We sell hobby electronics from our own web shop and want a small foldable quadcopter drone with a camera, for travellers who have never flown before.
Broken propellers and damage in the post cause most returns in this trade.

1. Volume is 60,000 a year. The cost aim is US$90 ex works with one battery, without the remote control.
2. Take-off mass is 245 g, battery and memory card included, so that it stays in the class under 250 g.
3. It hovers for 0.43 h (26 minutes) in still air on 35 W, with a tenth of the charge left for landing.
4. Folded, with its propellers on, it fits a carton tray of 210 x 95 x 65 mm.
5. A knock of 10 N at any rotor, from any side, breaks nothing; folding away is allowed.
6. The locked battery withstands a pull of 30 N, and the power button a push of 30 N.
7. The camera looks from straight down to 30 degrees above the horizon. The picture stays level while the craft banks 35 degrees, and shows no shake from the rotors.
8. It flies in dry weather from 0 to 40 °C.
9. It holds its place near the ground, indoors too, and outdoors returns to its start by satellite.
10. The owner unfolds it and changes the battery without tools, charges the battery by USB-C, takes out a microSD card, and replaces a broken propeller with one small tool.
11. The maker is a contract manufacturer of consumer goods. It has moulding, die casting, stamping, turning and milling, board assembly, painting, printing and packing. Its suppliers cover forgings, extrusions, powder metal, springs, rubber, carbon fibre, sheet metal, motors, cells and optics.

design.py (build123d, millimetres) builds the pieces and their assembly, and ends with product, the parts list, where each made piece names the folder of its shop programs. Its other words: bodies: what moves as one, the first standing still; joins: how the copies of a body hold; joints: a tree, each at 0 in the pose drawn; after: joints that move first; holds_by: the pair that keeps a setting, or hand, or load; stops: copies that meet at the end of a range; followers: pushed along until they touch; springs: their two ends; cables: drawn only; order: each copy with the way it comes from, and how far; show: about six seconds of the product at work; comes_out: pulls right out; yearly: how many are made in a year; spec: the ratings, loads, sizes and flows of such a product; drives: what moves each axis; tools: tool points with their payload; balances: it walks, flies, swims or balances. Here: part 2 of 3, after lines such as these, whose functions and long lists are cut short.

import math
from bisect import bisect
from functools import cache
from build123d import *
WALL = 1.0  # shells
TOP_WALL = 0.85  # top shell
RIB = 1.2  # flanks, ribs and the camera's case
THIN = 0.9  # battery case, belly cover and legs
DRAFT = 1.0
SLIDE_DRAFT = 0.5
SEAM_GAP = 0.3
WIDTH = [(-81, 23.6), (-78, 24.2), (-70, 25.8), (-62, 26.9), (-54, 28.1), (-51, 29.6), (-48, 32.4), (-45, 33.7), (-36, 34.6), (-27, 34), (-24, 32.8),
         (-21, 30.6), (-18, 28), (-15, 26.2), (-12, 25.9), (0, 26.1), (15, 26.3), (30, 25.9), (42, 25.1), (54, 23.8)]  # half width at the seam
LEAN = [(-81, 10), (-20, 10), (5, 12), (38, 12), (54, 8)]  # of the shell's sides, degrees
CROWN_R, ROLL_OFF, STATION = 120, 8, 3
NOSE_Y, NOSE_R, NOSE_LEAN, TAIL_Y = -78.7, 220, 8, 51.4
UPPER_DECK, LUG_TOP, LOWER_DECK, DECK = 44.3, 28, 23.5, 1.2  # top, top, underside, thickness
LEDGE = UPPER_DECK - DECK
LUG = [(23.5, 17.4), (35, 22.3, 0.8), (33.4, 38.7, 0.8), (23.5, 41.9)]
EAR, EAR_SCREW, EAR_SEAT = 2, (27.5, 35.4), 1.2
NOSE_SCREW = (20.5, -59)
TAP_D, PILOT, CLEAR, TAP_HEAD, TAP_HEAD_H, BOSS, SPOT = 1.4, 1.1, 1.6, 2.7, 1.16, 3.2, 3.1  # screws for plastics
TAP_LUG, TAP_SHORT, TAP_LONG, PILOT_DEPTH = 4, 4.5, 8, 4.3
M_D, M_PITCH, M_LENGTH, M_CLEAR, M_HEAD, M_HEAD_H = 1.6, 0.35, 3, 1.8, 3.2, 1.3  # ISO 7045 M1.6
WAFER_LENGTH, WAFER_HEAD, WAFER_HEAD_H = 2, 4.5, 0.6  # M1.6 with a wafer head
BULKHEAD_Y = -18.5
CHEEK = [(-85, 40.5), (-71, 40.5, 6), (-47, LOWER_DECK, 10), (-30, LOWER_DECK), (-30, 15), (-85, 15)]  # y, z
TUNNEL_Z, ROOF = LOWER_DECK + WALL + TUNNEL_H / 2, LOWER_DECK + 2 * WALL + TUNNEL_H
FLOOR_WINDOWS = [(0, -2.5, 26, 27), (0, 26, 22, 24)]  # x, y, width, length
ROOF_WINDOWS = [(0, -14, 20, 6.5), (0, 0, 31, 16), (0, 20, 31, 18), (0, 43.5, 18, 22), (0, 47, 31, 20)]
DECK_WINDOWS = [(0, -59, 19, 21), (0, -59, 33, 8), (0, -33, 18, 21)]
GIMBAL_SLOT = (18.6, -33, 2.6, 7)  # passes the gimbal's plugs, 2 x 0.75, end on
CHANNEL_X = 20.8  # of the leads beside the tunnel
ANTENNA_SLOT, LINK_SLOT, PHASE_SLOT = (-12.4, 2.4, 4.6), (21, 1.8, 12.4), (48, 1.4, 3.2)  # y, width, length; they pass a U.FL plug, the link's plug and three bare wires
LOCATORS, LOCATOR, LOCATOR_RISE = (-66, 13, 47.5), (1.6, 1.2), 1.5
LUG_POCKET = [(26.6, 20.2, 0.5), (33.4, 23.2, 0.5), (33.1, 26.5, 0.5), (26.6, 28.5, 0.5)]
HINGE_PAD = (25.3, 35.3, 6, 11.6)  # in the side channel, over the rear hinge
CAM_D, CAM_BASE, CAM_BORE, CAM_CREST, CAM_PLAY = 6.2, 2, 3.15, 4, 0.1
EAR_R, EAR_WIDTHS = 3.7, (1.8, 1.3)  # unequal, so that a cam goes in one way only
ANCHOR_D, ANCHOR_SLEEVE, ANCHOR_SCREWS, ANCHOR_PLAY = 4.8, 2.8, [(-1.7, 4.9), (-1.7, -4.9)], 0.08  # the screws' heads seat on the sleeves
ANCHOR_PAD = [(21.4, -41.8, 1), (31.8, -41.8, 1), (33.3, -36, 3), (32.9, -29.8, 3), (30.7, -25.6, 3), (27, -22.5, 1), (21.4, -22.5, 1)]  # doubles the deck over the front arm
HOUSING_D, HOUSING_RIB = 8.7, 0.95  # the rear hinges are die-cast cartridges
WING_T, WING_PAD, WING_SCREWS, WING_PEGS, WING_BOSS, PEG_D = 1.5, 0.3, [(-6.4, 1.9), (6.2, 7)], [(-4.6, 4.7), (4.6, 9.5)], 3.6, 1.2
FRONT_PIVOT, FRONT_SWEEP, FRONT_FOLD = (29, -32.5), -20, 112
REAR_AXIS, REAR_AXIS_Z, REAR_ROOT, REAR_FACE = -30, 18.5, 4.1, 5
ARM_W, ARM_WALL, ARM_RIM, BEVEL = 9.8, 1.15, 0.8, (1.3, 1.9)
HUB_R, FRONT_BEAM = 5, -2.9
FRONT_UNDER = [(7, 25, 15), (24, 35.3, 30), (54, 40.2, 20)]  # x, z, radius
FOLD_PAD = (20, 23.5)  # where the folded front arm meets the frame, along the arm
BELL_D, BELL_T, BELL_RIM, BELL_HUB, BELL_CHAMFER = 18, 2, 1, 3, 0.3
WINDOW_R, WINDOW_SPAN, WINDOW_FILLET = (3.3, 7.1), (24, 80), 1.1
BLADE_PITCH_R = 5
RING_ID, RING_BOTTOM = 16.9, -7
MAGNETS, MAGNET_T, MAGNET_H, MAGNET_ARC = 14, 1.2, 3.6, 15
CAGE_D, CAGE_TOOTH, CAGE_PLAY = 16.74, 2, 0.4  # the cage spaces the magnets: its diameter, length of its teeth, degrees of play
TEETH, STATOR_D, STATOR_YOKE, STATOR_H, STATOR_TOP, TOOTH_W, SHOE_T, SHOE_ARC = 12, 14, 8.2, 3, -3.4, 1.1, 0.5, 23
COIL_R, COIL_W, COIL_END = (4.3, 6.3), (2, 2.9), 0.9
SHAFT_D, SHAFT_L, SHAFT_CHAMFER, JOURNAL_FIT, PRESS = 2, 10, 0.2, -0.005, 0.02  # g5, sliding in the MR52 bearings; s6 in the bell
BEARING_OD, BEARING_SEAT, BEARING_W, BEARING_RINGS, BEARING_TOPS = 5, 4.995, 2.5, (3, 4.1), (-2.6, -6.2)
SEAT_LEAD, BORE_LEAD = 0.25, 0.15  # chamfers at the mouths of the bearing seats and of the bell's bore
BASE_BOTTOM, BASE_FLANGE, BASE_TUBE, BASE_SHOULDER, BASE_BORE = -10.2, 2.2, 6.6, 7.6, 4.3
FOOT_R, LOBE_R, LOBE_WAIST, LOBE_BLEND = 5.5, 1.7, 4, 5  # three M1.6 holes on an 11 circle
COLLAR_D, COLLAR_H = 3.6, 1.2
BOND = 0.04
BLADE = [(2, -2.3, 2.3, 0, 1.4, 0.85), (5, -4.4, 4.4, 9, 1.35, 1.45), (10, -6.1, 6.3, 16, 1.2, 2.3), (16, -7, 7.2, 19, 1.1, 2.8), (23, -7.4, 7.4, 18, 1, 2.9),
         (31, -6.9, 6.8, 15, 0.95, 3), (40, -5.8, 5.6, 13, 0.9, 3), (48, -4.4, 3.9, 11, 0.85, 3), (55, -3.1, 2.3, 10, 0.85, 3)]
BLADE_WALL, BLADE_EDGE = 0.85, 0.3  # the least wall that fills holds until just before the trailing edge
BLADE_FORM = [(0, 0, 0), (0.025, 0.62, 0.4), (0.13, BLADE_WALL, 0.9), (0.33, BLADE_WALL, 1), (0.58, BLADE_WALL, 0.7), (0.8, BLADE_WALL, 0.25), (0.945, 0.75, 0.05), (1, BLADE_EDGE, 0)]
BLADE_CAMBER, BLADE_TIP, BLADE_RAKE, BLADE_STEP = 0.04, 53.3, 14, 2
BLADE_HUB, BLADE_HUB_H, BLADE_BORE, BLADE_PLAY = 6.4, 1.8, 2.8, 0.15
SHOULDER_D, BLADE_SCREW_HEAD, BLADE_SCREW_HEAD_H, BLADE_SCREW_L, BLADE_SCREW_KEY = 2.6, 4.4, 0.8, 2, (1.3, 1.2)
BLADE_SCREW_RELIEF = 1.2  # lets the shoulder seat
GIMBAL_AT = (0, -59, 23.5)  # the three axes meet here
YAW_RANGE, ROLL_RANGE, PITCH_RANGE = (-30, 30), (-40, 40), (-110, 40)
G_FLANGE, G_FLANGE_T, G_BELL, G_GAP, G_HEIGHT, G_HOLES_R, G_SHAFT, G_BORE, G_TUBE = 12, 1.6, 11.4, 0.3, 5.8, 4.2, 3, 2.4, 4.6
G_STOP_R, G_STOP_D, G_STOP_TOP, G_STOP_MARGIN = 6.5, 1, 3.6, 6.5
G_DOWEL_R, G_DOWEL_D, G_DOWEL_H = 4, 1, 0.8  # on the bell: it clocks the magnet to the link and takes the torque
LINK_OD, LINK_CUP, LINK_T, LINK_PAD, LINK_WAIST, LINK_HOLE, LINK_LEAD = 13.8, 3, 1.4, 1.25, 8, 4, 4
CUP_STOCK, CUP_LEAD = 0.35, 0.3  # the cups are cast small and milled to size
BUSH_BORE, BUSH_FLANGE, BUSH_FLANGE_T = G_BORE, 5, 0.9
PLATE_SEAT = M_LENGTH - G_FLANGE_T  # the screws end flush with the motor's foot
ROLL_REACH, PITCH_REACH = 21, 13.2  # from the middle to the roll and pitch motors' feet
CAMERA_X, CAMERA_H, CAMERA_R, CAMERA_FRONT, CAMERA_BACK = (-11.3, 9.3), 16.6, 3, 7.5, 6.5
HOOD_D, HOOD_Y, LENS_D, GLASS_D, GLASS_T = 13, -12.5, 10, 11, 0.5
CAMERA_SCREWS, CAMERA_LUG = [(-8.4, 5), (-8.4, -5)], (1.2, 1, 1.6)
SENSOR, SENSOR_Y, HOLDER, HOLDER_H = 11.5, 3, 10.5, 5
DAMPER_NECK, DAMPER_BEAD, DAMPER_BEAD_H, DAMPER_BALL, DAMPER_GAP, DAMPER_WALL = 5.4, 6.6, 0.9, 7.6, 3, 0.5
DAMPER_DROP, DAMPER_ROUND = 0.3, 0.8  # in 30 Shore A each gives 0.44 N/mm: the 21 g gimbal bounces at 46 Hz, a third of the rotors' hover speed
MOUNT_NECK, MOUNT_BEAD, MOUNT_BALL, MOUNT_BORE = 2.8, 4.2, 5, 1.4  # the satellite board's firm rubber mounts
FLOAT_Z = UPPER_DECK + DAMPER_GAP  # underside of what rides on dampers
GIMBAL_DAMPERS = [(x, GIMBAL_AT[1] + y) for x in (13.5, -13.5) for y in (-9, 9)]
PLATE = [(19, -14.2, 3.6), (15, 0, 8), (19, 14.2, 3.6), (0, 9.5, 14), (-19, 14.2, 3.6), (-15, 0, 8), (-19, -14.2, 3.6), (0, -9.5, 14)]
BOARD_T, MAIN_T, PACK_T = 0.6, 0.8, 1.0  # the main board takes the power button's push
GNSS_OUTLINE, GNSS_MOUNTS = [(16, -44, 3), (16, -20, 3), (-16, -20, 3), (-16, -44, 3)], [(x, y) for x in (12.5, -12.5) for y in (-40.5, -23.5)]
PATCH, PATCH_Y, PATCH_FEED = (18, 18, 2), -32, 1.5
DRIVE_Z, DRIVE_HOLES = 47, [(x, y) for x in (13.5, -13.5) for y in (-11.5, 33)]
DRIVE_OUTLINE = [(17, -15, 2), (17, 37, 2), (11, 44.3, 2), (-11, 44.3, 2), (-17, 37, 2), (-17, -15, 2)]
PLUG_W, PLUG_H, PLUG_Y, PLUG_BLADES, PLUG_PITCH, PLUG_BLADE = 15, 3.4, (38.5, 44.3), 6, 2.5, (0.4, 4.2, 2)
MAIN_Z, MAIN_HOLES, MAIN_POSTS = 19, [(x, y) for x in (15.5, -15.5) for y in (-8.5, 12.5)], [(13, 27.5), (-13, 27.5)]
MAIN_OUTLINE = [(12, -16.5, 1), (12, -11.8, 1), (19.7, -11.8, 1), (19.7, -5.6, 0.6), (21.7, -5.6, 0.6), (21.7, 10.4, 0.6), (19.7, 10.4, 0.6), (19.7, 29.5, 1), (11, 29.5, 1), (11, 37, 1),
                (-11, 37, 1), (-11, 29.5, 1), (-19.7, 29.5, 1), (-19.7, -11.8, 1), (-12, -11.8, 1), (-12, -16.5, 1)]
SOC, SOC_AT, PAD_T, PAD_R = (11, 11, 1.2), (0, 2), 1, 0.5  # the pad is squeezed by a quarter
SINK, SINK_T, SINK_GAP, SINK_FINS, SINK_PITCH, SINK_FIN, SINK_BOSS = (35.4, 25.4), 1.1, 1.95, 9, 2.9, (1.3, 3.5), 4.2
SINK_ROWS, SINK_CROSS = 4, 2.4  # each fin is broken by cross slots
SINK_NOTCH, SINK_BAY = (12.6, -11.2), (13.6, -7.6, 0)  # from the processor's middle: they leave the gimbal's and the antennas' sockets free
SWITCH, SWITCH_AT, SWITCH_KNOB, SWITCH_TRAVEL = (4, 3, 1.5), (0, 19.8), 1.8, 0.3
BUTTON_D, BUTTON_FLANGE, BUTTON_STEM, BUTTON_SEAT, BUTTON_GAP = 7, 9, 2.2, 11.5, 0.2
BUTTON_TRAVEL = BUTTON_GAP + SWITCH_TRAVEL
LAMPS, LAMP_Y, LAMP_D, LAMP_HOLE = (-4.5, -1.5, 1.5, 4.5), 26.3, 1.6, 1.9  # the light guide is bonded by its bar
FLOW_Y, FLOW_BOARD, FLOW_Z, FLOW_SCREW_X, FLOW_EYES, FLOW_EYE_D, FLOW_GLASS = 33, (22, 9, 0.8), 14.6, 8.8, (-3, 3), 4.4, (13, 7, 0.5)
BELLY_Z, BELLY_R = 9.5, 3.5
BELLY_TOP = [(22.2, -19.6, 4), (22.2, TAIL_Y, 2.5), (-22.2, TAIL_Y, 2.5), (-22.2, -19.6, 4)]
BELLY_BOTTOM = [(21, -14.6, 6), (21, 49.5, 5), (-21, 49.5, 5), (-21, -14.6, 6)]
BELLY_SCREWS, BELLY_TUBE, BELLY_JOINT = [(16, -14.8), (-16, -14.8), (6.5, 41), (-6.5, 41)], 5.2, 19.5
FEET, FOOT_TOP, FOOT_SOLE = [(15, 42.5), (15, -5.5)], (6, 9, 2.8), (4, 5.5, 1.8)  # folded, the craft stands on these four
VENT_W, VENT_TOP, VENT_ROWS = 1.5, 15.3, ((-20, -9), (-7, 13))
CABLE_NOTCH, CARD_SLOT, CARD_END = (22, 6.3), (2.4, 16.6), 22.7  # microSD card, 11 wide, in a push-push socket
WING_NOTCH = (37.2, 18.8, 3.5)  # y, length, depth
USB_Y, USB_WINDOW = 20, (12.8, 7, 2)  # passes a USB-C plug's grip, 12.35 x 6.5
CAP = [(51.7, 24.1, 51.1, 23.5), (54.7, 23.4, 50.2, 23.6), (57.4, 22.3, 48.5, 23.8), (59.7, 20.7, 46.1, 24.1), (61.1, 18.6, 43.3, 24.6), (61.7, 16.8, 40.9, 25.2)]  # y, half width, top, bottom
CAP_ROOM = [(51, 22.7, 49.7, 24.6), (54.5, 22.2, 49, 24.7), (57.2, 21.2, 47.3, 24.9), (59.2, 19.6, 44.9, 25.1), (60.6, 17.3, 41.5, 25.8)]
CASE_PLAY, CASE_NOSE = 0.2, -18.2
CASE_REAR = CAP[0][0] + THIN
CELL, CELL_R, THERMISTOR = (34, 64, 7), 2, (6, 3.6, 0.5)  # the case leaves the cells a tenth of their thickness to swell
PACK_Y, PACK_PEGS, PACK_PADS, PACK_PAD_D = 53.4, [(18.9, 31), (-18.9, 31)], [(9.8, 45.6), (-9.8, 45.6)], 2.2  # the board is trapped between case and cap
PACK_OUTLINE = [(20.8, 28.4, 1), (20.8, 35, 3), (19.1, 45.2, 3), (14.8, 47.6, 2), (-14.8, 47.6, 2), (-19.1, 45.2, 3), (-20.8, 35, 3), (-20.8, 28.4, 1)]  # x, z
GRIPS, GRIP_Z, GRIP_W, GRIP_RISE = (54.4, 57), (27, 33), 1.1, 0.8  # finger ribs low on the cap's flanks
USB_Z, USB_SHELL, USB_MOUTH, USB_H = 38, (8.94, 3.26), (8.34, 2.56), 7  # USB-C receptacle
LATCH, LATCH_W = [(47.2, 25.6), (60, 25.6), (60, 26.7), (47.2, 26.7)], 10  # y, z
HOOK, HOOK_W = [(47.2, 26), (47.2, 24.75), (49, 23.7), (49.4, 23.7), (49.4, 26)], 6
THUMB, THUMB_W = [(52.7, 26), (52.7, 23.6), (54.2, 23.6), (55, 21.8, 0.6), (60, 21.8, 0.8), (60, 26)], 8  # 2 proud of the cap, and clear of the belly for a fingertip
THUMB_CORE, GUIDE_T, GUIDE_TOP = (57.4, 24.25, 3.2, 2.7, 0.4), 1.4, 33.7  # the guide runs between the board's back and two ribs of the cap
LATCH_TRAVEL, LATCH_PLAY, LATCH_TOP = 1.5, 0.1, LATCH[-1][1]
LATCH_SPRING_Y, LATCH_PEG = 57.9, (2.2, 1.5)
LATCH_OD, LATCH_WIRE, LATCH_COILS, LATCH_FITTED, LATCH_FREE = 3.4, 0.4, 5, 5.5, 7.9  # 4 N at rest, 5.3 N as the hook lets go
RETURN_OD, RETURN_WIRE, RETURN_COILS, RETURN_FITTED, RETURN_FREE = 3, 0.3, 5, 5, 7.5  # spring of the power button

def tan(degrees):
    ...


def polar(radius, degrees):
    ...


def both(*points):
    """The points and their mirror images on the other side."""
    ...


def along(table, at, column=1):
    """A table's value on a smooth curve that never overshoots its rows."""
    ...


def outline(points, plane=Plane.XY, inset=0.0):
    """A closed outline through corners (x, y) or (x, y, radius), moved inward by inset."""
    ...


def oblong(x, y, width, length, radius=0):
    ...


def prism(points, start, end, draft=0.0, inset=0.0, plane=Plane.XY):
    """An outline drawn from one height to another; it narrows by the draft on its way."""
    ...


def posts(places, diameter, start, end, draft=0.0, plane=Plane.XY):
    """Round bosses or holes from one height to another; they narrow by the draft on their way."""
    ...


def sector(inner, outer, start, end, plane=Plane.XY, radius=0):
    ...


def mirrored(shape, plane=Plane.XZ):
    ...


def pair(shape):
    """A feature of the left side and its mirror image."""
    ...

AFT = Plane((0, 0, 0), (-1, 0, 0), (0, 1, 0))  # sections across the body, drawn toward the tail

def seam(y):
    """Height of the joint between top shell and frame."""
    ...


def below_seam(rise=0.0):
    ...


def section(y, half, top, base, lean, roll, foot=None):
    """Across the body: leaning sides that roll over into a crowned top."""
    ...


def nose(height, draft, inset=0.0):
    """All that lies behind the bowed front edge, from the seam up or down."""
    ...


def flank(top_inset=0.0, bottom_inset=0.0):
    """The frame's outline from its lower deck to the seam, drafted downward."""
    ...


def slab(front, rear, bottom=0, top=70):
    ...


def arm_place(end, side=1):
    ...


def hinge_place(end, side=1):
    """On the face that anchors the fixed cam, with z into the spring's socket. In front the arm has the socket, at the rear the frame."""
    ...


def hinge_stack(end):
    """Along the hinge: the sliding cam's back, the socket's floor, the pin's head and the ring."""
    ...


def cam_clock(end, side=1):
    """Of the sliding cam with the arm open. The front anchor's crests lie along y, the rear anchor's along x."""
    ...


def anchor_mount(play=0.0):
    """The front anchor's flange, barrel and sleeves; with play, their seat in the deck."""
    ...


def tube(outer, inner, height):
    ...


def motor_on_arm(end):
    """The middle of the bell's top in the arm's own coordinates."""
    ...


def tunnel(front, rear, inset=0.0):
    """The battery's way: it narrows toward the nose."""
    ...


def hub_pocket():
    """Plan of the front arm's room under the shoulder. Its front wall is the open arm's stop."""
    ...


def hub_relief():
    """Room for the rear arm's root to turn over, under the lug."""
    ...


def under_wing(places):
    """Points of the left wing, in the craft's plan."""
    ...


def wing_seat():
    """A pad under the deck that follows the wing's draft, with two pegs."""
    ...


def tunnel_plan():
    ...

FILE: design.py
def make_middle_frame():
    rise = UPPER_DECK - LOWER_DECK
    with BuildPart() as bay:
        add(flank(WALL + (rise + 2) * tan(DRAFT + SLIDE_DRAFT), WALL))
        add(posts([(0, NOSE_Y + NOSE_R)], 2 * (NOSE_R - WALL + 0.1), LOWER_DECK - 2, LEDGE, SLIDE_DRAFT), mode=Mode.INTERSECT)
        add(prism(oblong(0, BULKHEAD_Y + 50 - WALL, 100, 100), LOWER_DECK - 2, UPPER_DECK, -SLIDE_DRAFT), mode=Mode.SUBTRACT)
        add(pair(prism(hub_pocket(), LOWER_DECK - 2, UPPER_DECK, -SLIDE_DRAFT, -WALL - rise * tan(DRAFT))), mode=Mode.SUBTRACT)
    with BuildPart() as channels:
        add(flank(RIB, RIB + 0.1))
        add(prism(oblong(0, (BULKHEAD_Y + TAIL_Y - DECK) / 2, 100, TAIL_Y - DECK - BULKHEAD_Y), LOWER_DECK + DECK, UPPER_DECK + 2, -SLIDE_DRAFT, 0.1), mode=Mode.INTERSECT)
        add(pair(prism(oblong(*HINGE_PAD, 1), LUG_TOP + 1, LOWER_DECK, -DRAFT)), mode=Mode.SUBTRACT)
        add(pair(prism(hub_pocket(), LOWER_DECK, UPPER_DECK + 3, SLIDE_DRAFT, -WALL - rise * tan(DRAFT))), mode=Mode.SUBTRACT)
    with BuildPart() as frame:
        add(flank())
        add(nose(-24, DRAFT), mode=Mode.INTERSECT)
        add(pair(prism(LUG, LUG_TOP + 0.5, LOWER_DECK - 0.5, DRAFT)))
        add(below_seam(), mode=Mode.INTERSECT)
        add(channels.part, mode=Mode.SUBTRACT)
        add(prism(tunnel_plan(), ROOF, LOWER_DECK + 0.5, -SLIDE_DRAFT))
        add(slab(-90, TAIL_Y, LOWER_DECK), mode=Mode.INTERSECT)
        add(bay.part, mode=Mode.SUBTRACT)
        add(prism(CHEEK, -50, 50, plane=Plane.YZ), mode=Mode.SUBTRACT)
        add(pair(prism(hub_pocket(), LEDGE, LOWER_DECK - 2, -DRAFT)), mode=Mode.SUBTRACT)
        # stops of the folded front arms
        inner = FRONT_BEAM + ARM_W / 2 - (UPPER_DECK - FRONT_UNDER[0][1]) * tan(DRAFT)
        with BuildPart(mode=Mode.PRIVATE) as pad:
            add(arm_place("front") * Rot(0, 0, FRONT_FOLD) * prism(oblong(sum(FOLD_PAD) / 2, inner + 0.6, FOLD_PAD[1] - FOLD_PAD[0], 1.2), UPPER_DECK, 30, DRAFT))
            add(below_seam(), mode=Mode.INTERSECT)
        add(pair(pad.part))
        # hinges
        add(pair(prism(ANCHOR_PAD, UPPER_DECK - 0.1, UPPER_DECK + DECK, 3 * DRAFT)))
        add([hinge_place("front", side) * seat for side in (1, -1) for seat in anchor_mount(ANCHOR_PLAY)], mode=Mode.SUBTRACT)
        add(pair(wing_seat()))
        add(posts(both(*under_wing(WING_SCREWS)), WING_BOSS, LUG_TOP - 0.05, LOWER_DECK + 0.5, -DRAFT))
        add(pair(hub_relief()), mode=Mode.SUBTRACT)
        add(pair(prism(LUG_POCKET, LOWER_DECK + 2.5, LUG_TOP + 1)), mode=Mode.SUBTRACT)
        # ribs that locate the top shell
        for y in LOCATORS:
            x = along(WIDTH, y) - TOP_WALL - LOCATOR_RISE * tan(along(LEAN, y)) - 0.2
            foot = LEDGE + 0.5 if y < BULKHEAD_Y else LOWER_DECK + 0.5
            add(pair(prism(oblong(x - LOCATOR[0] / 2, y, *LOCATOR), seam(y) + LOCATOR_RISE, foot, -DRAFT)))
            add(pair(prism(oblong(x + 0.2, y, *LOCATOR), seam(y) - 0.3, foot, -DRAFT)))
        # bosses for the boards and the belly cover
        add(posts(DRIVE_HOLES, BOSS, DRIVE_Z, UPPER_DECK - 0.1, -DRAFT))
        add(posts(MAIN_HOLES, BOSS, MAIN_Z + MAIN_T, LOWER_DECK + 0.1, -DRAFT))
        add(posts(MAIN_POSTS, BOSS / 2, MAIN_Z + MAIN_T, LOWER_DECK + 0.1, -DRAFT))
        add(posts(BELLY_SCREWS, BOSS, BELLY_JOINT, LOWER_DECK + 0.1, -DRAFT))
        add(tunnel(BULKHEAD_Y, TAIL_Y + 1), mode=Mode.SUBTRACT)
        add(posts(DRIVE_HOLES, PILOT, DRIVE_Z + 1, TUNNEL_Z), mode=Mode.SUBTRACT)
        add(posts(MAIN_HOLES, PILOT, MAIN_Z, TUNNEL_Z) + posts(BELLY_SCREWS, PILOT, BELLY_JOINT - 1, LOWER_DECK + 0.1), mode=Mode.SUBTRACT)
        add(posts(both(EAR_SCREW), PILOT, LOWER_DECK + 1, LUG_TOP + 1) + posts(both(*under_wing(WING_SCREWS)), PILOT, LOWER_DECK - 1, LUG_TOP - WALL), mode=Mode.SUBTRACT)
        add(posts(both(NOSE_SCREW), CLEAR, LEDGE - 1, UPPER_DECK + 1), mode=Mode.SUBTRACT)
        add(posts(GIMBAL_DAMPERS, DAMPER_NECK, LEDGE - 1, UPPER_DECK + 1) + posts(GNSS_MOUNTS, MOUNT_NECK, LEDGE - 1, UPPER_DECK + 1), mode=Mode.SUBTRACT)
        add(posts(GNSS_MOUNTS, MOUNT_BEAD + SEAM_GAP, LEDGE - 1, UPPER_DECK - BOARD_T), mode=Mode.SUBTRACT)  # so that a mount fits either way up
        # windows, wire slots and the battery latch's catch
        add([prism(oblong(*window, 3), LEDGE - 1, UPPER_DECK + 1) for window in DECK_WINDOWS + ROOF_WINDOWS], mode=Mode.SUBTRACT)
        add(prism(oblong(*GIMBAL_SLOT, 1), LEDGE - 1, UPPER_DECK + 1), mode=Mode.SUBTRACT)
        add([prism(oblong(*window, 3), LOWER_DECK - 1, TUNNEL_Z) for window in FLOOR_WINDOWS], mode=Mode.SUBTRACT)
        add([prism(oblong(side * CHANNEL_X, *slot, 0.5), LOWER_DECK - 1, LOWER_DECK + WALL + 0.5)
             for slot, sides in ((ANTENNA_SLOT, (1, -1)), (PHASE_SLOT, (1, -1)), (LINK_SLOT, (1,))) for side in sides], mode=Mode.SUBTRACT)
        add(prism(oblong(0, HOOK[-1][0] + 0.1 - 1.5, HOOK_W + 1, 3), LOWER_DECK - 1, TUNNEL_Z), mode=Mode.SUBTRACT)
    return frame.part


def pod(wall=0.0):
    """The belly cover's outside; with a wall, the room inside it."""
    with BuildPart() as part:
        loft([outline(BELLY_BOTTOM, Plane.XY.offset(BELLY_Z + wall), 0.92 * wall), outline(BELLY_TOP, Plane.XY.offset(LOWER_DECK), 1.05 * wall)], ruled=True)
        fillet(part.edges().group_by(Axis.Z)[0], BELLY_R - wall)
    return part.part


def foot(at, top, bottom, wall=0.0):
    with BuildPart() as part:
        loft([outline(oblong(*at, *size), Plane.XY.offset(z), wall) for size, z in ((FOOT_SOLE, bottom), (FOOT_TOP, top))], ruled=True)
        if not wall:
            fillet(part.edges().group_by(Axis.Z)[0], 0.8)
    return part.part


def belly_notches():
    """In the rim: for the gimbal's cables, the memory card and the rear hinges."""
    r, rise = EAR_R + 2 * CAM_PLAY + HOUSING_RIB + 0.3, LOWER_DECK + 1 - REAR_AXIS_Z
    flare = r + (rise + r) * tan(DRAFT)
    return [prism(oblong(0, BELLY_TOP[0][1], CABLE_NOTCH[0], 8), LOWER_DECK - CABLE_NOTCH[1], LOWER_DECK + 1, -DRAFT),
            prism(oblong(BELLY_TOP[0][0], CARD_SLOT[0], 4, CARD_SLOT[1]), MAIN_Z - 0.2, LOWER_DECK + 1, -DRAFT),
            *pair(prism(oblong(BELLY_TOP[0][0], WING_NOTCH[0], 4, WING_NOTCH[1]), LOWER_DECK - WING_NOTCH[2], LOWER_DECK + 1, -DRAFT)),
            *pair(hinge_place("rear") * prism([(rise, -flare), (rise, flare), (-r, r, r - 0.2), (-r, -r, r - 0.2)], 0, hinge_stack("rear")[2] + 2))]


def usb_window(reach=4):
    """In the right wall, in front of the socket under the main board."""
    inner = 2.5 - BELLY_TOP[0][0]
    return prism(oblong(USB_Y, MAIN_Z - USB_SHELL[1] / 2, *USB_WINDOW), inner, inner - reach, -DRAFT, plane=Plane.YZ)


def make_belly_cover():
    floor = BELLY_Z + THIN
    with BuildPart() as room:
        add(pod(THIN))
        add(posts(BELLY_SCREWS, BELLY_TUBE, BELLY_JOINT, BELLY_Z, -DRAFT), mode=Mode.SUBTRACT)
        add(posts(both((FLOW_SCREW_X, FLOW_Y)), BOSS, FLOW_Z, BELLY_Z, -DRAFT), mode=Mode.SUBTRACT)
        add(posts([SWITCH_AT], BUTTON_FLANGE, BUTTON_SEAT, BELLY_Z), mode=Mode.SUBTRACT)
    with BuildPart() as cover:
        add(pod())
        add([foot(at, floor - 0.2, 0) for at in both(*FEET)])
        add(room.part, mode=Mode.SUBTRACT)
        add([foot(at, floor + 0.2, 1.5, WALL) for at in both(*FEET)], mode=Mode.SUBTRACT)
        add(posts(BELLY_SCREWS, SPOT, BELLY_JOINT - WALL, BELLY_Z - 1, -DRAFT), mode=Mode.SUBTRACT)
        add(posts(BELLY_SCREWS, CLEAR, BELLY_JOINT - 2, BELLY_JOINT + 1), mode=Mode.SUBTRACT)
        add(posts(both((FLOW_SCREW_X, FLOW_Y)), PILOT, FLOW_Z + 1, FLOW_Z - PILOT_DEPTH), mode=Mode.SUBTRACT)
        add(posts([SWITCH_AT], BUTTON_D + 0.3, BELLY_Z - 1, floor + 2), mode=Mode.SUBTRACT)
        add(posts([(x, LAMP_Y) for x in LAMPS], LAMP_HOLE, BELLY_Z - 1, floor + 1), mode=Mode.SUBTRACT)
        add(posts([(x, FLOW_Y) for x in FLOW_EYES], FLOW_EYE_D, BELLY_Z - 1, floor + 1), mode=Mode.SUBTRACT)
        add([prism(oblong((k + 1 - SINK_FINS / 2) * SINK_PITCH, (front + rear) / 2, VENT_W, rear - front, 0.6), BELLY_Z - 1, VENT_TOP, -DRAFT)
             for k in range(SINK_FINS - 1) for front, rear in VENT_ROWS], mode=Mode.SUBTRACT)
        add([*belly_notches(), usb_window()], mode=Mode.SUBTRACT)
    return cover.part


def make_power_button():
    seat, tip = BUTTON_SEAT, MAIN_Z - SWITCH[2] - BUTTON_TRAVEL
    with BuildPart() as button:
        add(posts([(0, 0)], BUTTON_D, seat, BELLY_Z))
        add(posts([(0, 0)], BUTTON_FLANGE, seat, seat + WALL))
        add(posts([(0, 0)], BUTTON_STEM, seat + WALL, tip, DRAFT))
        chamfer(button.edges().group_by(Axis.Z)[0], 0.3)
    return button.part


def make_light_guide():
    floor, places = BELLY_Z + THIN, [(x, 0) for x in LAMPS]
    with BuildPart() as guide:
        add(prism(oblong(0, 0, 2 * LAMPS[-1] + 3, 3, 1), floor, floor + 1.2))
        add(posts(places, LAMP_D, floor, BELLY_Z))
        add(posts(places, LAMP_D + 0.2, floor + 1.2, MAIN_Z - 1.5, DRAFT))
    return guide.part


# ---------------------------------------------------------------- rotors


def bell_windows(plane=Plane.XY):
    start, end = WINDOW_SPAN
    return [sector(*WINDOW_R, a + turn, b + turn, plane, WINDOW_FILLET) for a, b in ((start, end), (180 - end, 180 - start)) for turn in (0, 180)]


def make_motor_bell():
    r, spigot, bore = BELL_D / 2, (RING_ID - BOND) / 2, SHAFT_D / 2
    with BuildPart() as bell:
        revolve(outline([(bore, 0), (r - BELL_CHAMFER, 0), (r, -BELL_CHAMFER), (r, -BELL_RIM), (spigot, -BELL_RIM), (spigot, -BELL_T), (BELL_HUB / 2, -BELL_T),
                         (BELL_HUB / 2, BEARING_TOPS[0]), (bore + BORE_LEAD, BEARING_TOPS[0]), (bore, BEARING_TOPS[0] + BORE_LEAD)], Plane.XZ), Axis.Z)
        for window in bell_windows():
            extrude(window, BELL_T, dir=(0, 0, -1), mode=Mode.SUBTRACT)
        with PolarLocations(BLADE_PITCH_R, 2):
            Hole(M_D / 2)
    return bell.part


def make_flux_ring():
    return tube(BELL_D, RING_ID, -BELL_RIM - RING_BOTTOM)


def make_magnet():
    with BuildPart() as magnet:
        extrude(sector((RING_ID - BOND) / 2 - MAGNET_T, (RING_ID - BOND) / 2, -MAGNET_ARC / 2, MAGNET_ARC / 2), MAGNET_H / 2, both=True)
    return magnet.part


def make_magnet_cage():
    """A ring under the bell's spigot, with a tooth between each two magnets."""
    inner, seat, half = (RING_ID - BOND) / 2 - MAGNET_T, STATOR_Z + MAGNET_H / 2, (360 / MAGNETS - MAGNET_ARC - CAGE_PLAY) / 2
    with BuildPart() as cage:
        with Locations((0, 0, seat)):
            add(tube(CAGE_D, 2 * inner, -BELL_T - seat))
        for k in range(MAGNETS):
            middle = (k + 0.5) * 360 / MAGNETS
            extrude(sector(inner, CAGE_D / 2, middle - half, middle + half, Plane.XY.offset(seat)), CAGE_TOOTH, dir=(0, 0, -1))
    return cage.part


def make_stator_core():
    with BuildPart() as core:
        with BuildSketch():
            Circle(STATOR_YOKE / 2)
            with PolarLocations(0, TEETH):
                Rectangle(STATOR_D / 2 - SHOE_T / 2, TOOTH_W, align=(Align.MIN, Align.CENTER))
                add(sector(STATOR_D / 2 - SHOE_T, STATOR_D / 2, -SHOE_ARC / 2, SHOE_ARC / 2))
            Circle((BASE_TUBE + BOND) / 2, mode=Mode.SUBTRACT)
        extrude(amount=STATOR_H / 2, both=True)
    return core.part


def make_stator_winding():
    """Twelve coils, and the ring of wire that links them under the stack."""
    with BuildPart() as coil:
        loft([outline(oblong(0, 0, width, STATOR_H + 2 * COIL_END, COIL_END), Plane.YZ.offset(r)) for r, width in zip(COIL_R, COIL_W)], ruled=True)
        Box(STATOR_D, TOOTH_W, STATOR_H, mode=Mode.SUBTRACT)
    with BuildPart() as winding:
        with PolarLocations(0, TEETH):
            add(coil.part)
        with Locations((0, 0, -STATOR_H / 2 - COIL_END + 0.1)):
            add(tube(2 * COIL_R[0] + 0.6, STATOR_YOKE - 0.2, 0.5))
    return winding.part


def lobes():
    """The base's three-lobed foot."""
    tip = [(FOOT_R + LOBE_R, way * LOBE_R, LOBE_R - 0.05) for way in (-1, 1)]
    points = [*tip, (*polar(LOBE_WAIST, 60), LOBE_BLEND)]
    return [(*tuple(Vector(x, y).rotate(Axis.Z, turn))[:2], r) for turn in (0, 120, 240) for x, y, r in points]


def make_motor_base():
    top, (upper, lower) = BASE_BOTTOM + BASE_FLANGE, BEARING_TOPS
    with BuildPart() as base:
        extrude(outline(lobes(), Plane.XY.offset(BASE_BOTTOM)), BASE_FLANGE, dir=(0, 0, 1))
        add(posts([(0, 0)], BASE_SHOULDER, top, STATOR_TOP - STATOR_H))
        add(posts([(0, 0)], BASE_TUBE, top, upper))
        Hole(BASE_BORE / 2, -BASE_BOTTOM)
        add(posts([(0, 0)], BEARING_SEAT, upper, upper - BEARING_W) + posts([(0, 0)], BEARING_SEAT, lower, BASE_BOTTOM), mode=Mode.SUBTRACT)
        for mouth, inward in ((upper, -SEAT_LEAD), (BASE_BOTTOM, SEAT_LEAD)):
            add(posts([(0, 0)], BEARING_SEAT + 2 * SEAT_LEAD, mouth, mouth + 2 * inward, 45), mode=Mode.SUBTRACT)
        with PolarLocations(FOOT_R, 3):
            Hole(M_D / 2, -BASE_BOTTOM)
    return base.part


def make_motor_shaft():
    journal, seat, step, c = (SHAFT_D + JOURNAL_FIT) / 2, (SHAFT_D + PRESS) / 2, SHAFT_L + BEARING_TOPS[0], SHAFT_CHAMFER
    with BuildPart() as shaft:
        revolve(outline([(0, 0), (journal - c, 0), (journal, c), (journal, step), (seat, step), (seat, SHAFT_L - c), (seat - c, SHAFT_L), (0, SHAFT_L)], Plane.XZ), Axis.Z)
    return shaft.part


def make_shaft_collar():
    return tube(COLLAR_D, SHAFT_D, COLLAR_H)


def make_bearing_inner_ring():
    return tube(BEARING_RINGS[0], SHAFT_D, BEARING_W)


def make_bearing_outer_ring():
    """With its shields."""
    with BuildPart() as ring:
        add(tube(BEARING_OD, BEARING_RINGS[1], BEARING_W))
        with Locations((0, 0, 0.2)):
            add(tube(BEARING_OD - 0.5, BEARING_RINGS[0] + 0.1, BEARING_W - 0.4))
    return ring.part


def blade_lines(x):
    """The section at x: points (y, z) of the camber line from the nose on, each with its thickness."""
    trail, lead, pitch, thick, height = (along(BLADE, x, column) for column in range(1, 6))
    chord, camber = lead - trail, BLADE_CAMBER * min(pitch / BLADE[1][3], 1)
    return [(lead - chord * t, height + chord * ((0.5 - t) * tan(pitch) + 4 * camber * t * (1 - t)), least + swell * (thick - BLADE_WALL)) for t, least, swell in BLADE_FORM]


BLADE_STATIONS = [*range(BLADE[0][0], BLADE[-1][0], BLADE_STEP), BLADE[-1][0] + 1]


def airfoil(x):
    """One curve from the trailing edge round the nose and back."""
    upper, lower = ([Vector(y, z + way * thick / 2) for y, z, thick in blade_lines(x)] for way in (1, -1))
    points = [*reversed(upper), *lower[1:]]
    with BuildSketch(Plane.YZ.offset(x)) as sketch:
        with BuildLine():
            add(Edge.make_spline(points, parameters=list(range(len(points)))))
            Line(points[-1], points[0])
        make_face()
    return sketch.sketch


@cache
def make_blade_ccw():
    with BuildPart() as blade:
        loft([airfoil(x) for x in BLADE_STATIONS])
        split(bisect_by=Plane((BLADE_TIP, 0, 0), z_dir=(*polar(1, BLADE_RAKE), 0)), keep=Keep.BOTTOM)
        Cylinder(BLADE_HUB / 2, BLADE_HUB_H, align=(Align.CENTER, Align.CENTER, Align.MIN))
        Hole(BLADE_BORE / 2)
    return blade.part


def make_blade_cw():
    return mirrored(make_blade_ccw())


def blade_screw_profile(core):
    """Half section; z = 0 is the shoulder's seat on the bell."""
    neck, r = BLADE_HUB_H + BLADE_PLAY, BLADE_SCREW_HEAD / 2
    top = neck + BLADE_SCREW_HEAD_H
    return [(0, top), (r - 0.3, top), (r, top - 0.3), (r, neck), (SHOULDER_D / 2, neck), (SHOULDER_D / 2, 0), (core / 2, 0), (core / 2, -BLADE_SCREW_L), (0, -BLADE_SCREW_L)]


def make_blade_screw():
    with BuildPart() as screw:
        revolve(outline(blade_screw_profile(M_D), Plane.XZ), Axis.Z)
        with Locations((0, 0, -M_PITCH)):
            add(tube(SHOULDER_D, BLADE_SCREW_RELIEF, M_PITCH), mode=Mode.SUBTRACT)
        with BuildSketch(screw.faces().sort_by(Axis.Z)[-1]):
            RegularPolygon(BLADE_SCREW_KEY[0] / 2, 6, major_radius=False)
        extrude(amount=-BLADE_SCREW_KEY[1], mode=Mode.SUBTRACT)
    return screw.part


# ---------------------------------------------------------------- gimbal


def gimbal_holes(clock):
    """A gimbal motor's three tapped holes, when its stop pin points to clock."""
    return [polar(G_HOLES_R, clock + turn) for turn in (60, 180, 300)]


def make_gimbal_stator():
    """Foot with stop pin, bearing tube and wound stack."""
    with BuildPart() as stator:
        with BuildSketch():
            Circle(G_FLANGE / 2)
            with Locations((G_STOP_R - 0.3, 0)):
                Circle(G_STOP_D)
        extrude(amount=G_FLANGE_T)
        add(posts([(G_STOP_R, 0)], G_STOP_D, G_FLANGE_T, G_STOP_TOP))
        add(posts([(0, 0)], G_TUBE, G_FLANGE_T, G_HEIGHT - 1))
        with Locations((0, 0, G_HEIGHT / 2 + 0.5)), PolarLocations(G_TUBE / 2 + 0.8, 9):
            Box(2.4, 1.5, 2.2)
        Hole(G_SHAFT / 2 + 0.02, G_HEIGHT)
        add(posts(gimbal_holes(0), M_D, 0, G_FLANGE_T), mode=Mode.SUBTRACT)
    return stator.part


def make_gimbal_rotor():
    """Bell with its ring magnet and dowel, on a hollow shaft."""
    r, rim, lid = G_BELL / 2, G_FLANGE_T + G_GAP, G_HEIGHT - 0.7
    with BuildPart() as rotor:
        revolve(outline([(G_BORE / 2, 0.2), (G_SHAFT / 2, 0.2), (G_SHAFT / 2, lid), (r - 1.2, lid), (r - 1.2, rim), (r, rim), (r, G_HEIGHT), (G_BORE / 2, G_HEIGHT)], Plane.XZ), Axis.Z)
        add(posts([(0, G_DOWEL_R)], G_DOWEL_D, G_HEIGHT, G_HEIGHT + G_DOWEL_H))
    return rotor.part


YAW_ARM = (ROLL_REACH, FLOAT_Z - G_HEIGHT - GIMBAL_AT[2], YAW_RANGE[1], 0)  # reach, drop, half range, the next motor's clock
ROLL_YOKE = (PITCH_REACH, ROLL_REACH - G_HEIGHT, ROLL_RANGE[1], 270 + sum(PITCH_RANGE) / 2)


def link_pad(reach, drop):
    """The face that the next motor is screwed to."""
    return Plane((reach, 0, drop), (0, -1, 0), (-1, 0, 0))

def gimbal_link(reach, drop, swing, clock, machined=True):
    """A cup for one motor's bell, and a pad at right angles for the next motor's foot. z = 0 is the cup's floor."""
    r, tip = LINK_OD / 2, G_FLANGE / 2 + 0.4
    back = reach + LINK_PAD + (drop + tip) * tan(DRAFT)
    neck = [(0, -r + 0.5), ((reach + r) / 2 - 2, -LINK_WAIST / 2, 6), (reach - 1, -r), (back, -r), (back, r), (reach - 1, r), ((reach + r) / 2 - 2, LINK_WAIST / 2, 6), (0, r - 0.5)]
    with BuildPart() as pad:
        with BuildSketch(Plane.YZ.offset(reach - 1)):
            Polygon((r, 0), (tip, drop), (-tip, drop), (-r, 0), align=None)
            with Locations((0, drop)):
                Circle(tip)
        extrude(amount=5, dir=(1, 0, 0))
        add(prism([(reach - 2, 0), (back + 1, 0), (back + 1, drop + tip + 1), (reach, drop + tip + 1), (reach, LINK_T, 0.9), (reach - 2, LINK_T)], -r - 1, r + 1, plane=Plane.XZ), mode=Mode.INTERSECT)
    with BuildPart() as link:
        add(posts([(0, 0)], LINK_OD, 0, -LINK_CUP, 2 * DRAFT) + posts([(0, 0)], LINK_OD, 0, LINK_T))
        add(prism(neck, 0, LINK_T))
        add(pad.part)
        add(prism([(reach - 3, -LINK_CUP), (reach - 3, 0), (back, 0, LINK_T - 0.1), (reach + LINK_PAD - tan(DRAFT), drop + tip + 1), (back + 9, drop + tip + 1), (back + 9, -LINK_CUP)],
                  -r - 1, r + 1, plane=Plane.XZ), mode=Mode.SUBTRACT)
        add(posts([(0, 0)], G_BELL - 2 * CUP_STOCK, 0, -LINK_CUP, -1.5 * DRAFT) + posts([(0, 0)], LINK_HOLE, 0, LINK_T), mode=Mode.SUBTRACT)
        extrude(sector(G_BELL / 2 - 1, r + 1, 180 - swing - G_STOP_MARGIN, 180 + swing + G_STOP_MARGIN, Plane.XY.offset(G_STOP_TOP + G_GAP - G_HEIGHT)), LINK_CUP, dir=(0, 0, -1), mode=Mode.SUBTRACT)
        add(posts([(0, 0), (0, LINK_LEAD - drop)], LINK_HOLE, 0.5, -4, plane=link_pad(reach, drop)), mode=Mode.SUBTRACT)
        if machined:
            add(posts([(0, 0)], G_BELL + BOND, 0, -LINK_CUP) + posts([(0, 0)], G_BELL + BOND + 2 * CUP_LEAD, -LINK_CUP, 2 * CUP_LEAD - LINK_CUP, 45), mode=Mode.SUBTRACT)
            add(posts([(0, -G_DOWEL_R)], G_DOWEL_D + 0.05, 0, LINK_T), mode=Mode.SUBTRACT)
            add(posts(gimbal_holes(clock), M_CLEAR, 0, -4, plane=link_pad(reach, drop)), mode=Mode.SUBTRACT)
    return link.part


def bush_places(reach, drop):
    """On a link's outer faces, at the three holes that the cables pass."""
    back = lambda z: reach + LINK_PAD + (drop + G_FLANGE / 2 + 0.4 - z + BUSH_FLANGE / 2) * tan(DRAFT)
    return [Pos(0, 0, LINK_T), *(Pos(back(z), 0, z) * Rot(0, 90, 0) for z in (LINK_LEAD, drop))]


def make_cable_bush():
    r, bore, flange = (LINK_HOLE - BOND) / 2, BUSH_BORE / 2, BUSH_FLANGE / 2
    with BuildPart() as bush:
        revolve(outline([(bore, -LINK_T), (r, -LINK_T), (r, 0), (flange, 0), (flange, BUSH_FLANGE_T), (bore, BUSH_FLANGE_T, 0.3)], Plane.XZ), Axis.Z)
    return bush.part


def make_yaw_arm():
    return gimbal_link(*YAW_ARM)


def make_roll_yoke():
    return gimbal_link(*ROLL_YOKE)


def camera_half(depth):
    """Half of the camera's case, open at y = 0, with half of the seat for the pitch motor's bell."""
    (left, right), way, seat = CAMERA_X, math.copysign(1, depth), PITCH_REACH - G_HEIGHT
    with BuildPart() as room:
        add(prism(oblong(-(left + seat) / 2, 0, seat - left, CAMERA_H, CAMERA_R), 0, depth - way * RIB, 1.5 * DRAFT, RIB, AFT))
        fillet(room.faces().sort_by(Axis.Y)[-1 if way > 0 else 0].edges(), 0.6)
        boss = (BOSS + 1.8 * (way > 0)) / 2
        add([prism(oblong(5 - x - boss, z + math.copysign(5 - boss, z), 10, 10, boss), 0, depth, -DRAFT / 2, plane=AFT) for x, z in CAMERA_SCREWS], mode=Mode.SUBTRACT)
    with BuildPart() as half:
        add(prism(oblong(-(left + right) / 2, 0, right - left, CAMERA_H, CAMERA_R), 0, depth, 1.5 * DRAFT, plane=AFT))
        fillet(half.faces().sort_by(Axis.Y)[-1 if way > 0 else 0].edges(), 1.5)
        add(room.part, mode=Mode.SUBTRACT)
        add(posts([(0, 0)], G_BELL + BOND, seat, right + 1, plane=Plane.YZ) + posts([(0, 0)], G_SHAFT, seat - 2, seat, plane=Plane.YZ), mode=Mode.SUBTRACT)
        add(posts([(0, G_DOWEL_R)], G_DOWEL_D + 0.05, seat - 2, seat, plane=Plane.YZ), mode=Mode.SUBTRACT)
    return half.part


def make_camera_front():
    with BuildPart() as front:
        add(camera_half(-CAMERA_FRONT))
        add(posts([(0, 0)], HOOD_D + 0.4, -CAMERA_FRONT + WALL / 2, HOOD_Y, 2 * DRAFT, AFT))
        add(posts([(0, 0)], LENS_D + BOND, HOOD_Y, 0, -SLIDE_DRAFT, AFT), mode=Mode.SUBTRACT)
        add(posts([(0, 0)], GLASS_D + 0.1, HOOD_Y, HOOD_Y + 2 * GLASS_T, plane=AFT), mode=Mode.SUBTRACT)
        add(posts([(-x, z) for x, z in CAMERA_SCREWS], PILOT, 0, -PILOT_DEPTH, plane=AFT), mode=Mode.SUBTRACT)
    return front.part


def make_camera_back():
    screws, (out, long, high) = [(-x, z) for x, z in CAMERA_SCREWS], CAMERA_LUG
    with BuildPart() as back:
        add(camera_half(CAMERA_BACK))
        add(posts(screws, CLEAR, 0, CAMERA_BACK, plane=AFT) + posts(screws, SPOT - 0.2, EAR_SEAT, CAMERA_BACK, -DRAFT / 2, AFT), mode=Mode.SUBTRACT)
        with Locations(*((CAMERA_X[1] - WALL, 0, way * (G_BELL / 2 + 0.2 + high / 2)) for way in (1, -1))):
            Box(out + WALL, long, high, align=(Align.MIN, Align.MIN, Align.CENTER))  # end stops of the pitch axis
    return back.part


def make_camera_module():
    """Sensor board, lens holder and lens barrel."""
    front = HOOD_Y + 2 * GLASS_T + 0.2
    with BuildPart() as module:
        add(prism(oblong(0, 0, SENSOR, SENSOR, 1.5), SENSOR_Y, SENSOR_Y + BOARD_T, plane=AFT))
        add(prism(oblong(0, 0, HOLDER, HOLDER, 1.5), SENSOR_Y - HOLDER_H, SENSOR_Y, plane=AFT))
        add(posts([(0, 0)], LENS_D, SENSOR_Y - HOLDER_H, front, plane=AFT))
        add(posts([(0, 0)], LENS_D - 2, front, front + 1, 60, AFT), mode=Mode.SUBTRACT)
    return module.part


def make_lens_glass():
    with BuildPart() as glass:
        Cylinder(GLASS_D / 2, GLASS_T, align=(Align.CENTER, Align.CENTER, Align.MIN))
    return glass.part


def make_gimbal_plate():
    with BuildPart() as plate:
        extrude(outline(PLATE), DECK, dir=(0, 0, 1))
        add(posts(gimbal_holes(-90), M_HEAD + 0.4, DECK, PLATE_SEAT))
        with Locations(*((x, y - GIMBAL_AT[1]) for x, y in GIMBAL_DAMPERS)):
            Hole(DAMPER_NECK / 2)
        with Locations(*gimbal_holes(-90)):
            Hole(M_CLEAR / 2)
        Hole(LINK_HOLE / 2)
    return plate.part


def make_damper():
    """A thin-walled bulb with a neck and a bead at each end; z = 0 is its middle. Its shoulders bend like washers."""
    seat, neck, ball, wall = DAMPER_GAP / 2, DAMPER_NECK / 2, DAMPER_BALL / 2, DAMPER_WALL
    top, slope = seat + DECK + DAMPER_BEAD_H, DAMPER_DROP / (ball - neck)
    inner = seat - wall * math.hypot(1, slope)
    outside = [(ball, seat - DAMPER_DROP, DAMPER_ROUND), (neck, seat), (neck, seat + DECK), (DAMPER_BEAD / 2, seat + DECK), (DAMPER_BEAD / 2, top - 0.4), (neck, top)]
    inside = [(neck - wall, top), (neck - wall, inner + slope * wall), (ball - wall, inner - slope * (ball - wall - neck), DAMPER_ROUND - wall)]
    below = lambda half: [(r, -z, *rest) for r, z, *rest in reversed(half)]
    with BuildPart() as damper:
        revolve(outline([*outside, *inside, *below(inside), *below(outside)], Plane.XZ), Axis.Z)
    return damper.part


def make_board_mount():
    """A rubber stand-off with a neck and a bead at each end; z = 0 is its middle."""
    seat, bore = DAMPER_GAP / 2, MOUNT_BORE / 2
    half = [(MOUNT_BALL / 2, seat, 0.7), (MOUNT_NECK / 2, seat), (MOUNT_NECK / 2, seat + BOARD_T), (MOUNT_BEAD / 2, seat + BOARD_T), (MOUNT_BEAD / 2, seat + BOARD_T + 0.3),
            (MOUNT_NECK / 2, seat + BOARD_T + DAMPER_BEAD_H), (bore, seat + BOARD_T + DAMPER_BEAD_H)]
    with BuildPart() as mount:
        revolve(outline([*half, *((r, -z, *rest) for r, z, *rest in reversed(half))], Plane.XZ), Axis.Z)
    return mount.part


# ---------------------------------------------------------------- boards and what sits on them


def board(points, holes, hole, thickness=BOARD_T):
    with BuildPart() as bare:
        extrude(outline(points), thickness, dir=(0, 0, 1))
        with Locations(*holes):
            Hole(hole / 2)
    return bare.part


def make_drive_board():
    return board(DRIVE_OUTLINE, DRIVE_HOLES, CLEAR)


def make_main_board():
    return board(MAIN_OUTLINE, MAIN_HOLES, CLEAR, MAIN_T)


def make_satellite_board():
    return board(GNSS_OUTLINE, GNSS_MOUNTS, MOUNT_NECK)


def make_battery_board():
    return board(PACK_OUTLINE, PACK_PEGS, PEG_D + 0.1, PACK_T)


def block(size, radius=0.0):
    with BuildPart() as part:
        extrude(outline(oblong(0, 0, *size[:2], radius)), size[2], dir=(0, 0, 1))
    return part.part


def make_patch_antenna():
    with BuildPart() as patch:
        add(block(PATCH, 1.5))
        add(posts([(0, PATCH_FEED)], 2.5, PATCH[2], PATCH[2] + 0.5, 30))  # feed pin
    return patch.part


def make_processor():
    return block(SOC)


def make_thermal_pad():
    return block((*SOC[:2], PAD_T), PAD_R)


def make_flow_window():
    return block(FLOW_GLASS, 1)


def sink_blank():
    """z = 0 is the board's underside; the fins hang down."""
    holes, under = [(x, y - SOC_AT[1]) for x, y in MAIN_HOLES], -SINK_GAP - SINK_T
    (x, y), (notch, front), (bay, near, far) = (size / 2 for size in SINK), SINK_NOTCH, SINK_BAY
    half = [(notch, front, 0.5), (notch, -y, 0.5), (x, -y, 2), (x, near, 1), (bay, near, 1), (bay, far, 1), (x, far, 1), (x, y, 2)]
    step = (y - front - 1 + SINK_CROSS) / SINK_ROWS
    with BuildPart() as sink:
        add(prism([*half, *((-u, v, r) for u, v, r in reversed(half))], -SINK_GAP, under))
        add(posts(holes, SINK_BOSS, -SINK_GAP, 0, 3 * DRAFT))
        fin = prism(oblong(0, (front + y) / 2, SINK_FIN[0], step - SINK_CROSS), under, under - SINK_FIN[1], 2.5 * DRAFT)
        with GridLocations(SINK_PITCH, step, SINK_FINS, SINK_ROWS):
            add(fin)
    return sink.part


def make_heat_sink():
    with BuildPart() as sink:
        add(sink_blank())
        with Locations(*((x, y - SOC_AT[1]) for x, y in MAIN_HOLES)):
            Hole(CLEAR / 2)
    return sink.part


def make_switch_body():
    with BuildPart() as body:
        add(block(SWITCH))
        add(posts([(0, 0)], SWITCH_KNOB + 0.06, SWITCH[2], SWITCH[2] - 0.5 - SWITCH_TRAVEL), mode=Mode.SUBTRACT)
    return body.part


def make_switch_knob():
    with BuildPart() as knob:
        add(posts([(0, 0)], SWITCH_KNOB, SWITCH[2] - 0.5, SWITCH[2] + SWITCH_TRAVEL))
    return knob.part


def make_flow_module():
    """Optical-flow camera and infrared range sensor on one board, looking down."""
    with BuildPart() as module:
        add(block(FLOW_BOARD, 1.5))
        add(posts([(FLOW_EYES[0], 0)], FLOW_EYE_D + 0.6, 0, -2.6))
        add(prism(oblong(FLOW_EYES[1], 0, 2.8, 4.8), 0, -2.2))
        add(prism(oblong(0, -2.5, 7, 3), FLOW_BOARD[2], FLOW_BOARD[2] + 1.5))  # socket
        with Locations(*both((FLOW_SCREW_X, 0))):
            Hole(CLEAR / 2)
    return module.part


def plug_blades(start, play=0.0):
    thick, long, high = PLUG_BLADE
    return [prism(oblong((k + 0.5 - PLUG_BLADES / 2) * PLUG_PITCH, start + long / 2, thick + play, long + play), (-PLUG_H - high - play) / 2, (-PLUG_H + high + play) / 2) for k in range(PLUG_BLADES)]


def make_battery_plug():
    """z = 0 is the drive board's underside."""
    with BuildPart() as plug:
        add(prism(oblong(0, sum(PLUG_Y) / 2, PLUG_W, PLUG_Y[1] - PLUG_Y[0]), -PLUG_H, 0))
        add(plug_blades(PLUG_Y[1]))
    return plug.part


def make_battery_socket():
    front = PLUG_Y[1] + SEAM_GAP
    with BuildPart() as socket_body:
        add(prism(oblong(0, (front + PACK_Y) / 2, PLUG_W, PACK_Y - front), -PLUG_H, 0))
        add(plug_blades(PLUG_Y[1], BOND), mode=Mode.SUBTRACT)
    return socket_body.part


def make_charging_socket():
    """USB-C receptacle, upright."""
    with BuildPart() as usb:
        with BuildSketch():
            SlotOverall(*USB_SHELL)
        extrude(amount=USB_H)
        with BuildSketch(Plane.XY.offset(USB_H)):
            SlotOverall(*USB_MOUTH)
            Rectangle(6.69, 0.7, mode=Mode.SUBTRACT)
        extrude(amount=-6.2, mode=Mode.SUBTRACT)
    return usb.part


# ---------------------------------------------------------------- battery


def cap_section(row, roll=ROLL_OFF, inset=0.0):
    y, half, top, bottom = row
    return section(y, half - inset, top - inset, LUG_TOP + 1.5, LEAN[-1][1], roll, bottom + 0.85 * inset)


def cap_mouth(play=0.0):
    """The rebate in the cap that takes the case's flange."""
    with BuildPart() as part:
        extrude(cap_section(CAP[0], ROLL_OFF - 1.5, 1.2 + play), THIN, dir=(0, 1, 0))
    return part.part


def latch_slot():
    return prism(oblong(0, LATCH[0][1] - 1.9, THUMB_W + 2 * LATCH_PLAY, 4), LATCH[1][0] + LATCH_PLAY, TAIL_Y - 1, -SLIDE_DRAFT, plane=AFT)


def make_battery_cap():
    rear, back, shelf, half = CAP[-1][0], PACK_Y + PACK_T, LATCH_TOP + LATCH_FITTED, LATCH_W / 2 + LATCH_PLAY
    guide, stop, grown = back + GUIDE_T + 2 * LATCH_PLAY, LATCH_TOP + LATCH_TRAVEL, 0.04
    with BuildPart() as room:
        loft([cap_section(row, ROLL_OFF - 1.5) for row in CAP_ROOM])
        add(posts(PACK_PEGS + PACK_PADS, PACK_PAD_D, back, rear, -DRAFT, AFT), mode=Mode.SUBTRACT)
        add([prism(oblong(side * (half + RIB / 2 + grown), 25.5, RIB, 5), back + 0.3, rear, -SLIDE_DRAFT, plane=AFT) for side in (1, -1)], mode=Mode.SUBTRACT)  # beside the latch
        add(prism(oblong(0, LATCH[0][1] - 1 - grown, 2 * half + RIB, 2), back + 0.5, rear, -SLIDE_DRAFT, plane=AFT), mode=Mode.SUBTRACT)  # its ledges
        add([prism(oblong(side * (LATCH_OD / 2 + 0.2 + RIB / 2), (stop + GUIDE_TOP + LATCH_TRAVEL) / 2 + grown, RIB, GUIDE_TOP + LATCH_TRAVEL - stop), guide, rear, -SLIDE_DRAFT, plane=AFT)
             for side in (1, -1)], mode=Mode.SUBTRACT)  # its guides and stop
        add(prism(oblong(0, shelf + RIB / 2 + grown / 2, LATCH_OD + RIB, RIB), guide + 0.1, rear, -SLIDE_DRAFT, plane=AFT), mode=Mode.SUBTRACT)  # its spring's seat
    with BuildPart() as cap:
        loft([cap_section(row) for row in CAP])
        for y in GRIPS:
            x = along(CAP, y) + GRIP_RISE
            add(pair(prism([(x - 2.5, y - GRIP_W / 2), (x, y - GRIP_W / 2, 0.3), (x, y + GRIP_W / 2, 0.6), (x - 2.5, y + GRIP_W / 2)], *GRIP_Z)))
        add(room.part, mode=Mode.SUBTRACT)
        add([cap_mouth(), latch_slot()], mode=Mode.SUBTRACT)
        add(prism(oblong(0, USB_Z, USB_SHELL[0], USB_SHELL[1], 1.5), rear + 1, rear - 3, inset=-0.15, plane=AFT), mode=Mode.SUBTRACT)
    return cap.part


def hook_notch():
    return prism(oblong(0, LOWER_DECK + 0.8, HOOK_W + 4 * LATCH_PLAY, 3), HOOK[0][0] - 2 * LATCH_PLAY, CASE_REAR + 1, -SLIDE_DRAFT, plane=AFT)


def make_battery_case():
    with BuildPart() as case:
        add(tunnel(CASE_NOSE, CASE_REAR, CASE_PLAY))
        add(cap_mouth(0.03))
        add(tunnel(CASE_NOSE + THIN, CASE_REAR + 1, CASE_PLAY + THIN), mode=Mode.SUBTRACT)
        add(prism(oblong(0, DRIVE_Z - PLUG_H / 2, PLUG_W, PLUG_H), CAP[0][0] - 0.1, CASE_REAR + 1, inset=-0.15, plane=AFT), mode=Mode.SUBTRACT)
        add(hook_notch(), mode=Mode.SUBTRACT)
        add(posts(PACK_PEGS + PACK_PADS, PACK_PAD_D - 0.1, CASE_REAR, PACK_Y, plane=AFT) + posts(PACK_PEGS, PEG_D, PACK_Y, PACK_Y + PACK_T - 0.1, plane=AFT))
    return case.part


def make_cell():
    with BuildPart() as cell:
        add(prism(oblong(0, CELL[2] / 2, CELL[0], CELL[2], CELL_R), 0, CELL[1], plane=AFT))
    return cell.part


def make_thermistor():
    return block(THERMISTOR, 0.5)


def make_battery_latch():
    front = PACK_Y + PACK_T + LATCH_PLAY
    guide = [(front, LATCH_TOP - 0.5), (front + GUIDE_T, LATCH_TOP - 0.5), (front + GUIDE_T, GUIDE_TOP, 0.3), (front, GUIDE_TOP, 0.3)]
    with BuildPart() as latch:
        for way in (1, -1):
            for points, width in ((LATCH, LATCH_W), (THUMB, THUMB_W), (HOOK, HOOK_W), (guide, THUMB_W)):
                add(prism(points, 0, way * width / 2, SLIDE_DRAFT, plane=Plane.YZ))
        for way in (1, -1):
            add(prism(oblong(*THUMB_CORE), way * RIB / 2, way * THUMB_W / 2, -SLIDE_DRAFT, 0.1, Plane.YZ), mode=Mode.SUBTRACT)
        add(posts([(0, LATCH_SPRING_Y)], LATCH_PEG[0], LATCH_TOP - 0.2, LATCH_TOP + LATCH_PEG[1], 3 * DRAFT))
    return latch.part


def make_latch_spring():
    return tube(LATCH_OD, LATCH_OD - 2 * LATCH_WIRE, LATCH_FITTED)


def make_return_spring():
    return tube(RETURN_OD, RETURN_OD - 2 * RETURN_WIRE, RETURN_FITTED)


# ---------------------------------------------------------------- screws


def screw(d, length, head, height, point, tip):
    """Pan head with a cross recess; z = 0 bears on the work."""
    with BuildPart() as part:
        revolve(outline([(0, height), (0.35 * head, height), (head / 2, height / 2), (head / 2, 0), (d / 2, 0), (d / 2, point - length), (tip / 2, -length), (0, -length)], Plane.XZ), Axis.Z)
        with Locations((0, 0, height)), PolarLocations(0, 2, angular_range=180):
            Box(0.55 * head, 0.14 * head, height, mode=Mode.SUBTRACT)
    return part.part


def make_short_screw():
    return screw(TAP_D, TAP_SHORT, TAP_HEAD, TAP_HEAD_H, 0.8 * TAP_D, 0.3)


def make_long_screw():
    return screw(TAP_D, TAP_LONG, TAP_HEAD, TAP_HEAD_H, 0.8 * TAP_D, 0.3)


def make_lug_screw():
    return screw(TAP_D, TAP_LUG, TAP_HEAD, TAP_HEAD_H, 0.8 * TAP_D, 0.3)


def make_anchor_screw():
    return screw(M_D, WAFER_LENGTH, WAFER_HEAD, WAFER_HEAD_H, 0.2, 1.2)


def make_motor_screw():
    return screw(M_D, M_LENGTH, M_HEAD, M_HEAD_H, 0.2, 1.2)


# ---------------------------------------------------------------- places

# end, side, way of the screws on the bell, way of each blade, sense of turning from above
ROTORS = [("front", 1, 35, (37, -123), -1), ("front", -1, 162, (137, -50), 1), ("rear", 1, 132, (122, -54), 1), ("rear", -1, 76, (66, -111), -1)]
ARMS = [(end, side) for end, side, *_ in ROTORS]
NAMES = [f"{end} {'left' if side > 0 else 'right'}" for end, side in ARMS]
FLIP = Rot(180, 0, 0)


def motor_place(end, side):
    x, y, z = motor_on_arm(end)
    return arm_place(end, side) * Pos(x, side * y, z)


MOTORS = [motor_place(*a) for a in ARMS]
BELLS = [Pos(motor.position) * Rot(0, 0, rotor[2]) for motor, rotor in zip(MOTORS, ROTORS)]
PIVOTS = [bell * Pos(way * BLADE_PITCH_R, 0) for bell in BELLS for way in (1, -1)]
BLADES = [Pos(PIVOTS[2 * k + j].position) * Rot(0, 0, way) for k, rotor in enumerate(ROTORS) for j, way in enumerate(rotor[3])]
HINGES = [(hinge_place(*a), hinge_stack(a[0]), cam_clock(*a)) for a in ARMS]
STATOR_Z = STATOR_TOP - STATOR_H / 2

YAW_MOTOR = Plane((0, GIMBAL_AT[1], FLOAT_Z), (0, -1, 0), (0, 0, -1)).location
ON_BELL = Pos(0, 0, G_HEIGHT) * Rot(0, 0, 180)
ROLL_MOTOR = YAW_MOTOR * ON_BELL * link_pad(*YAW_ARM[:2]).location * Rot(0, 0, YAW_ARM[3])
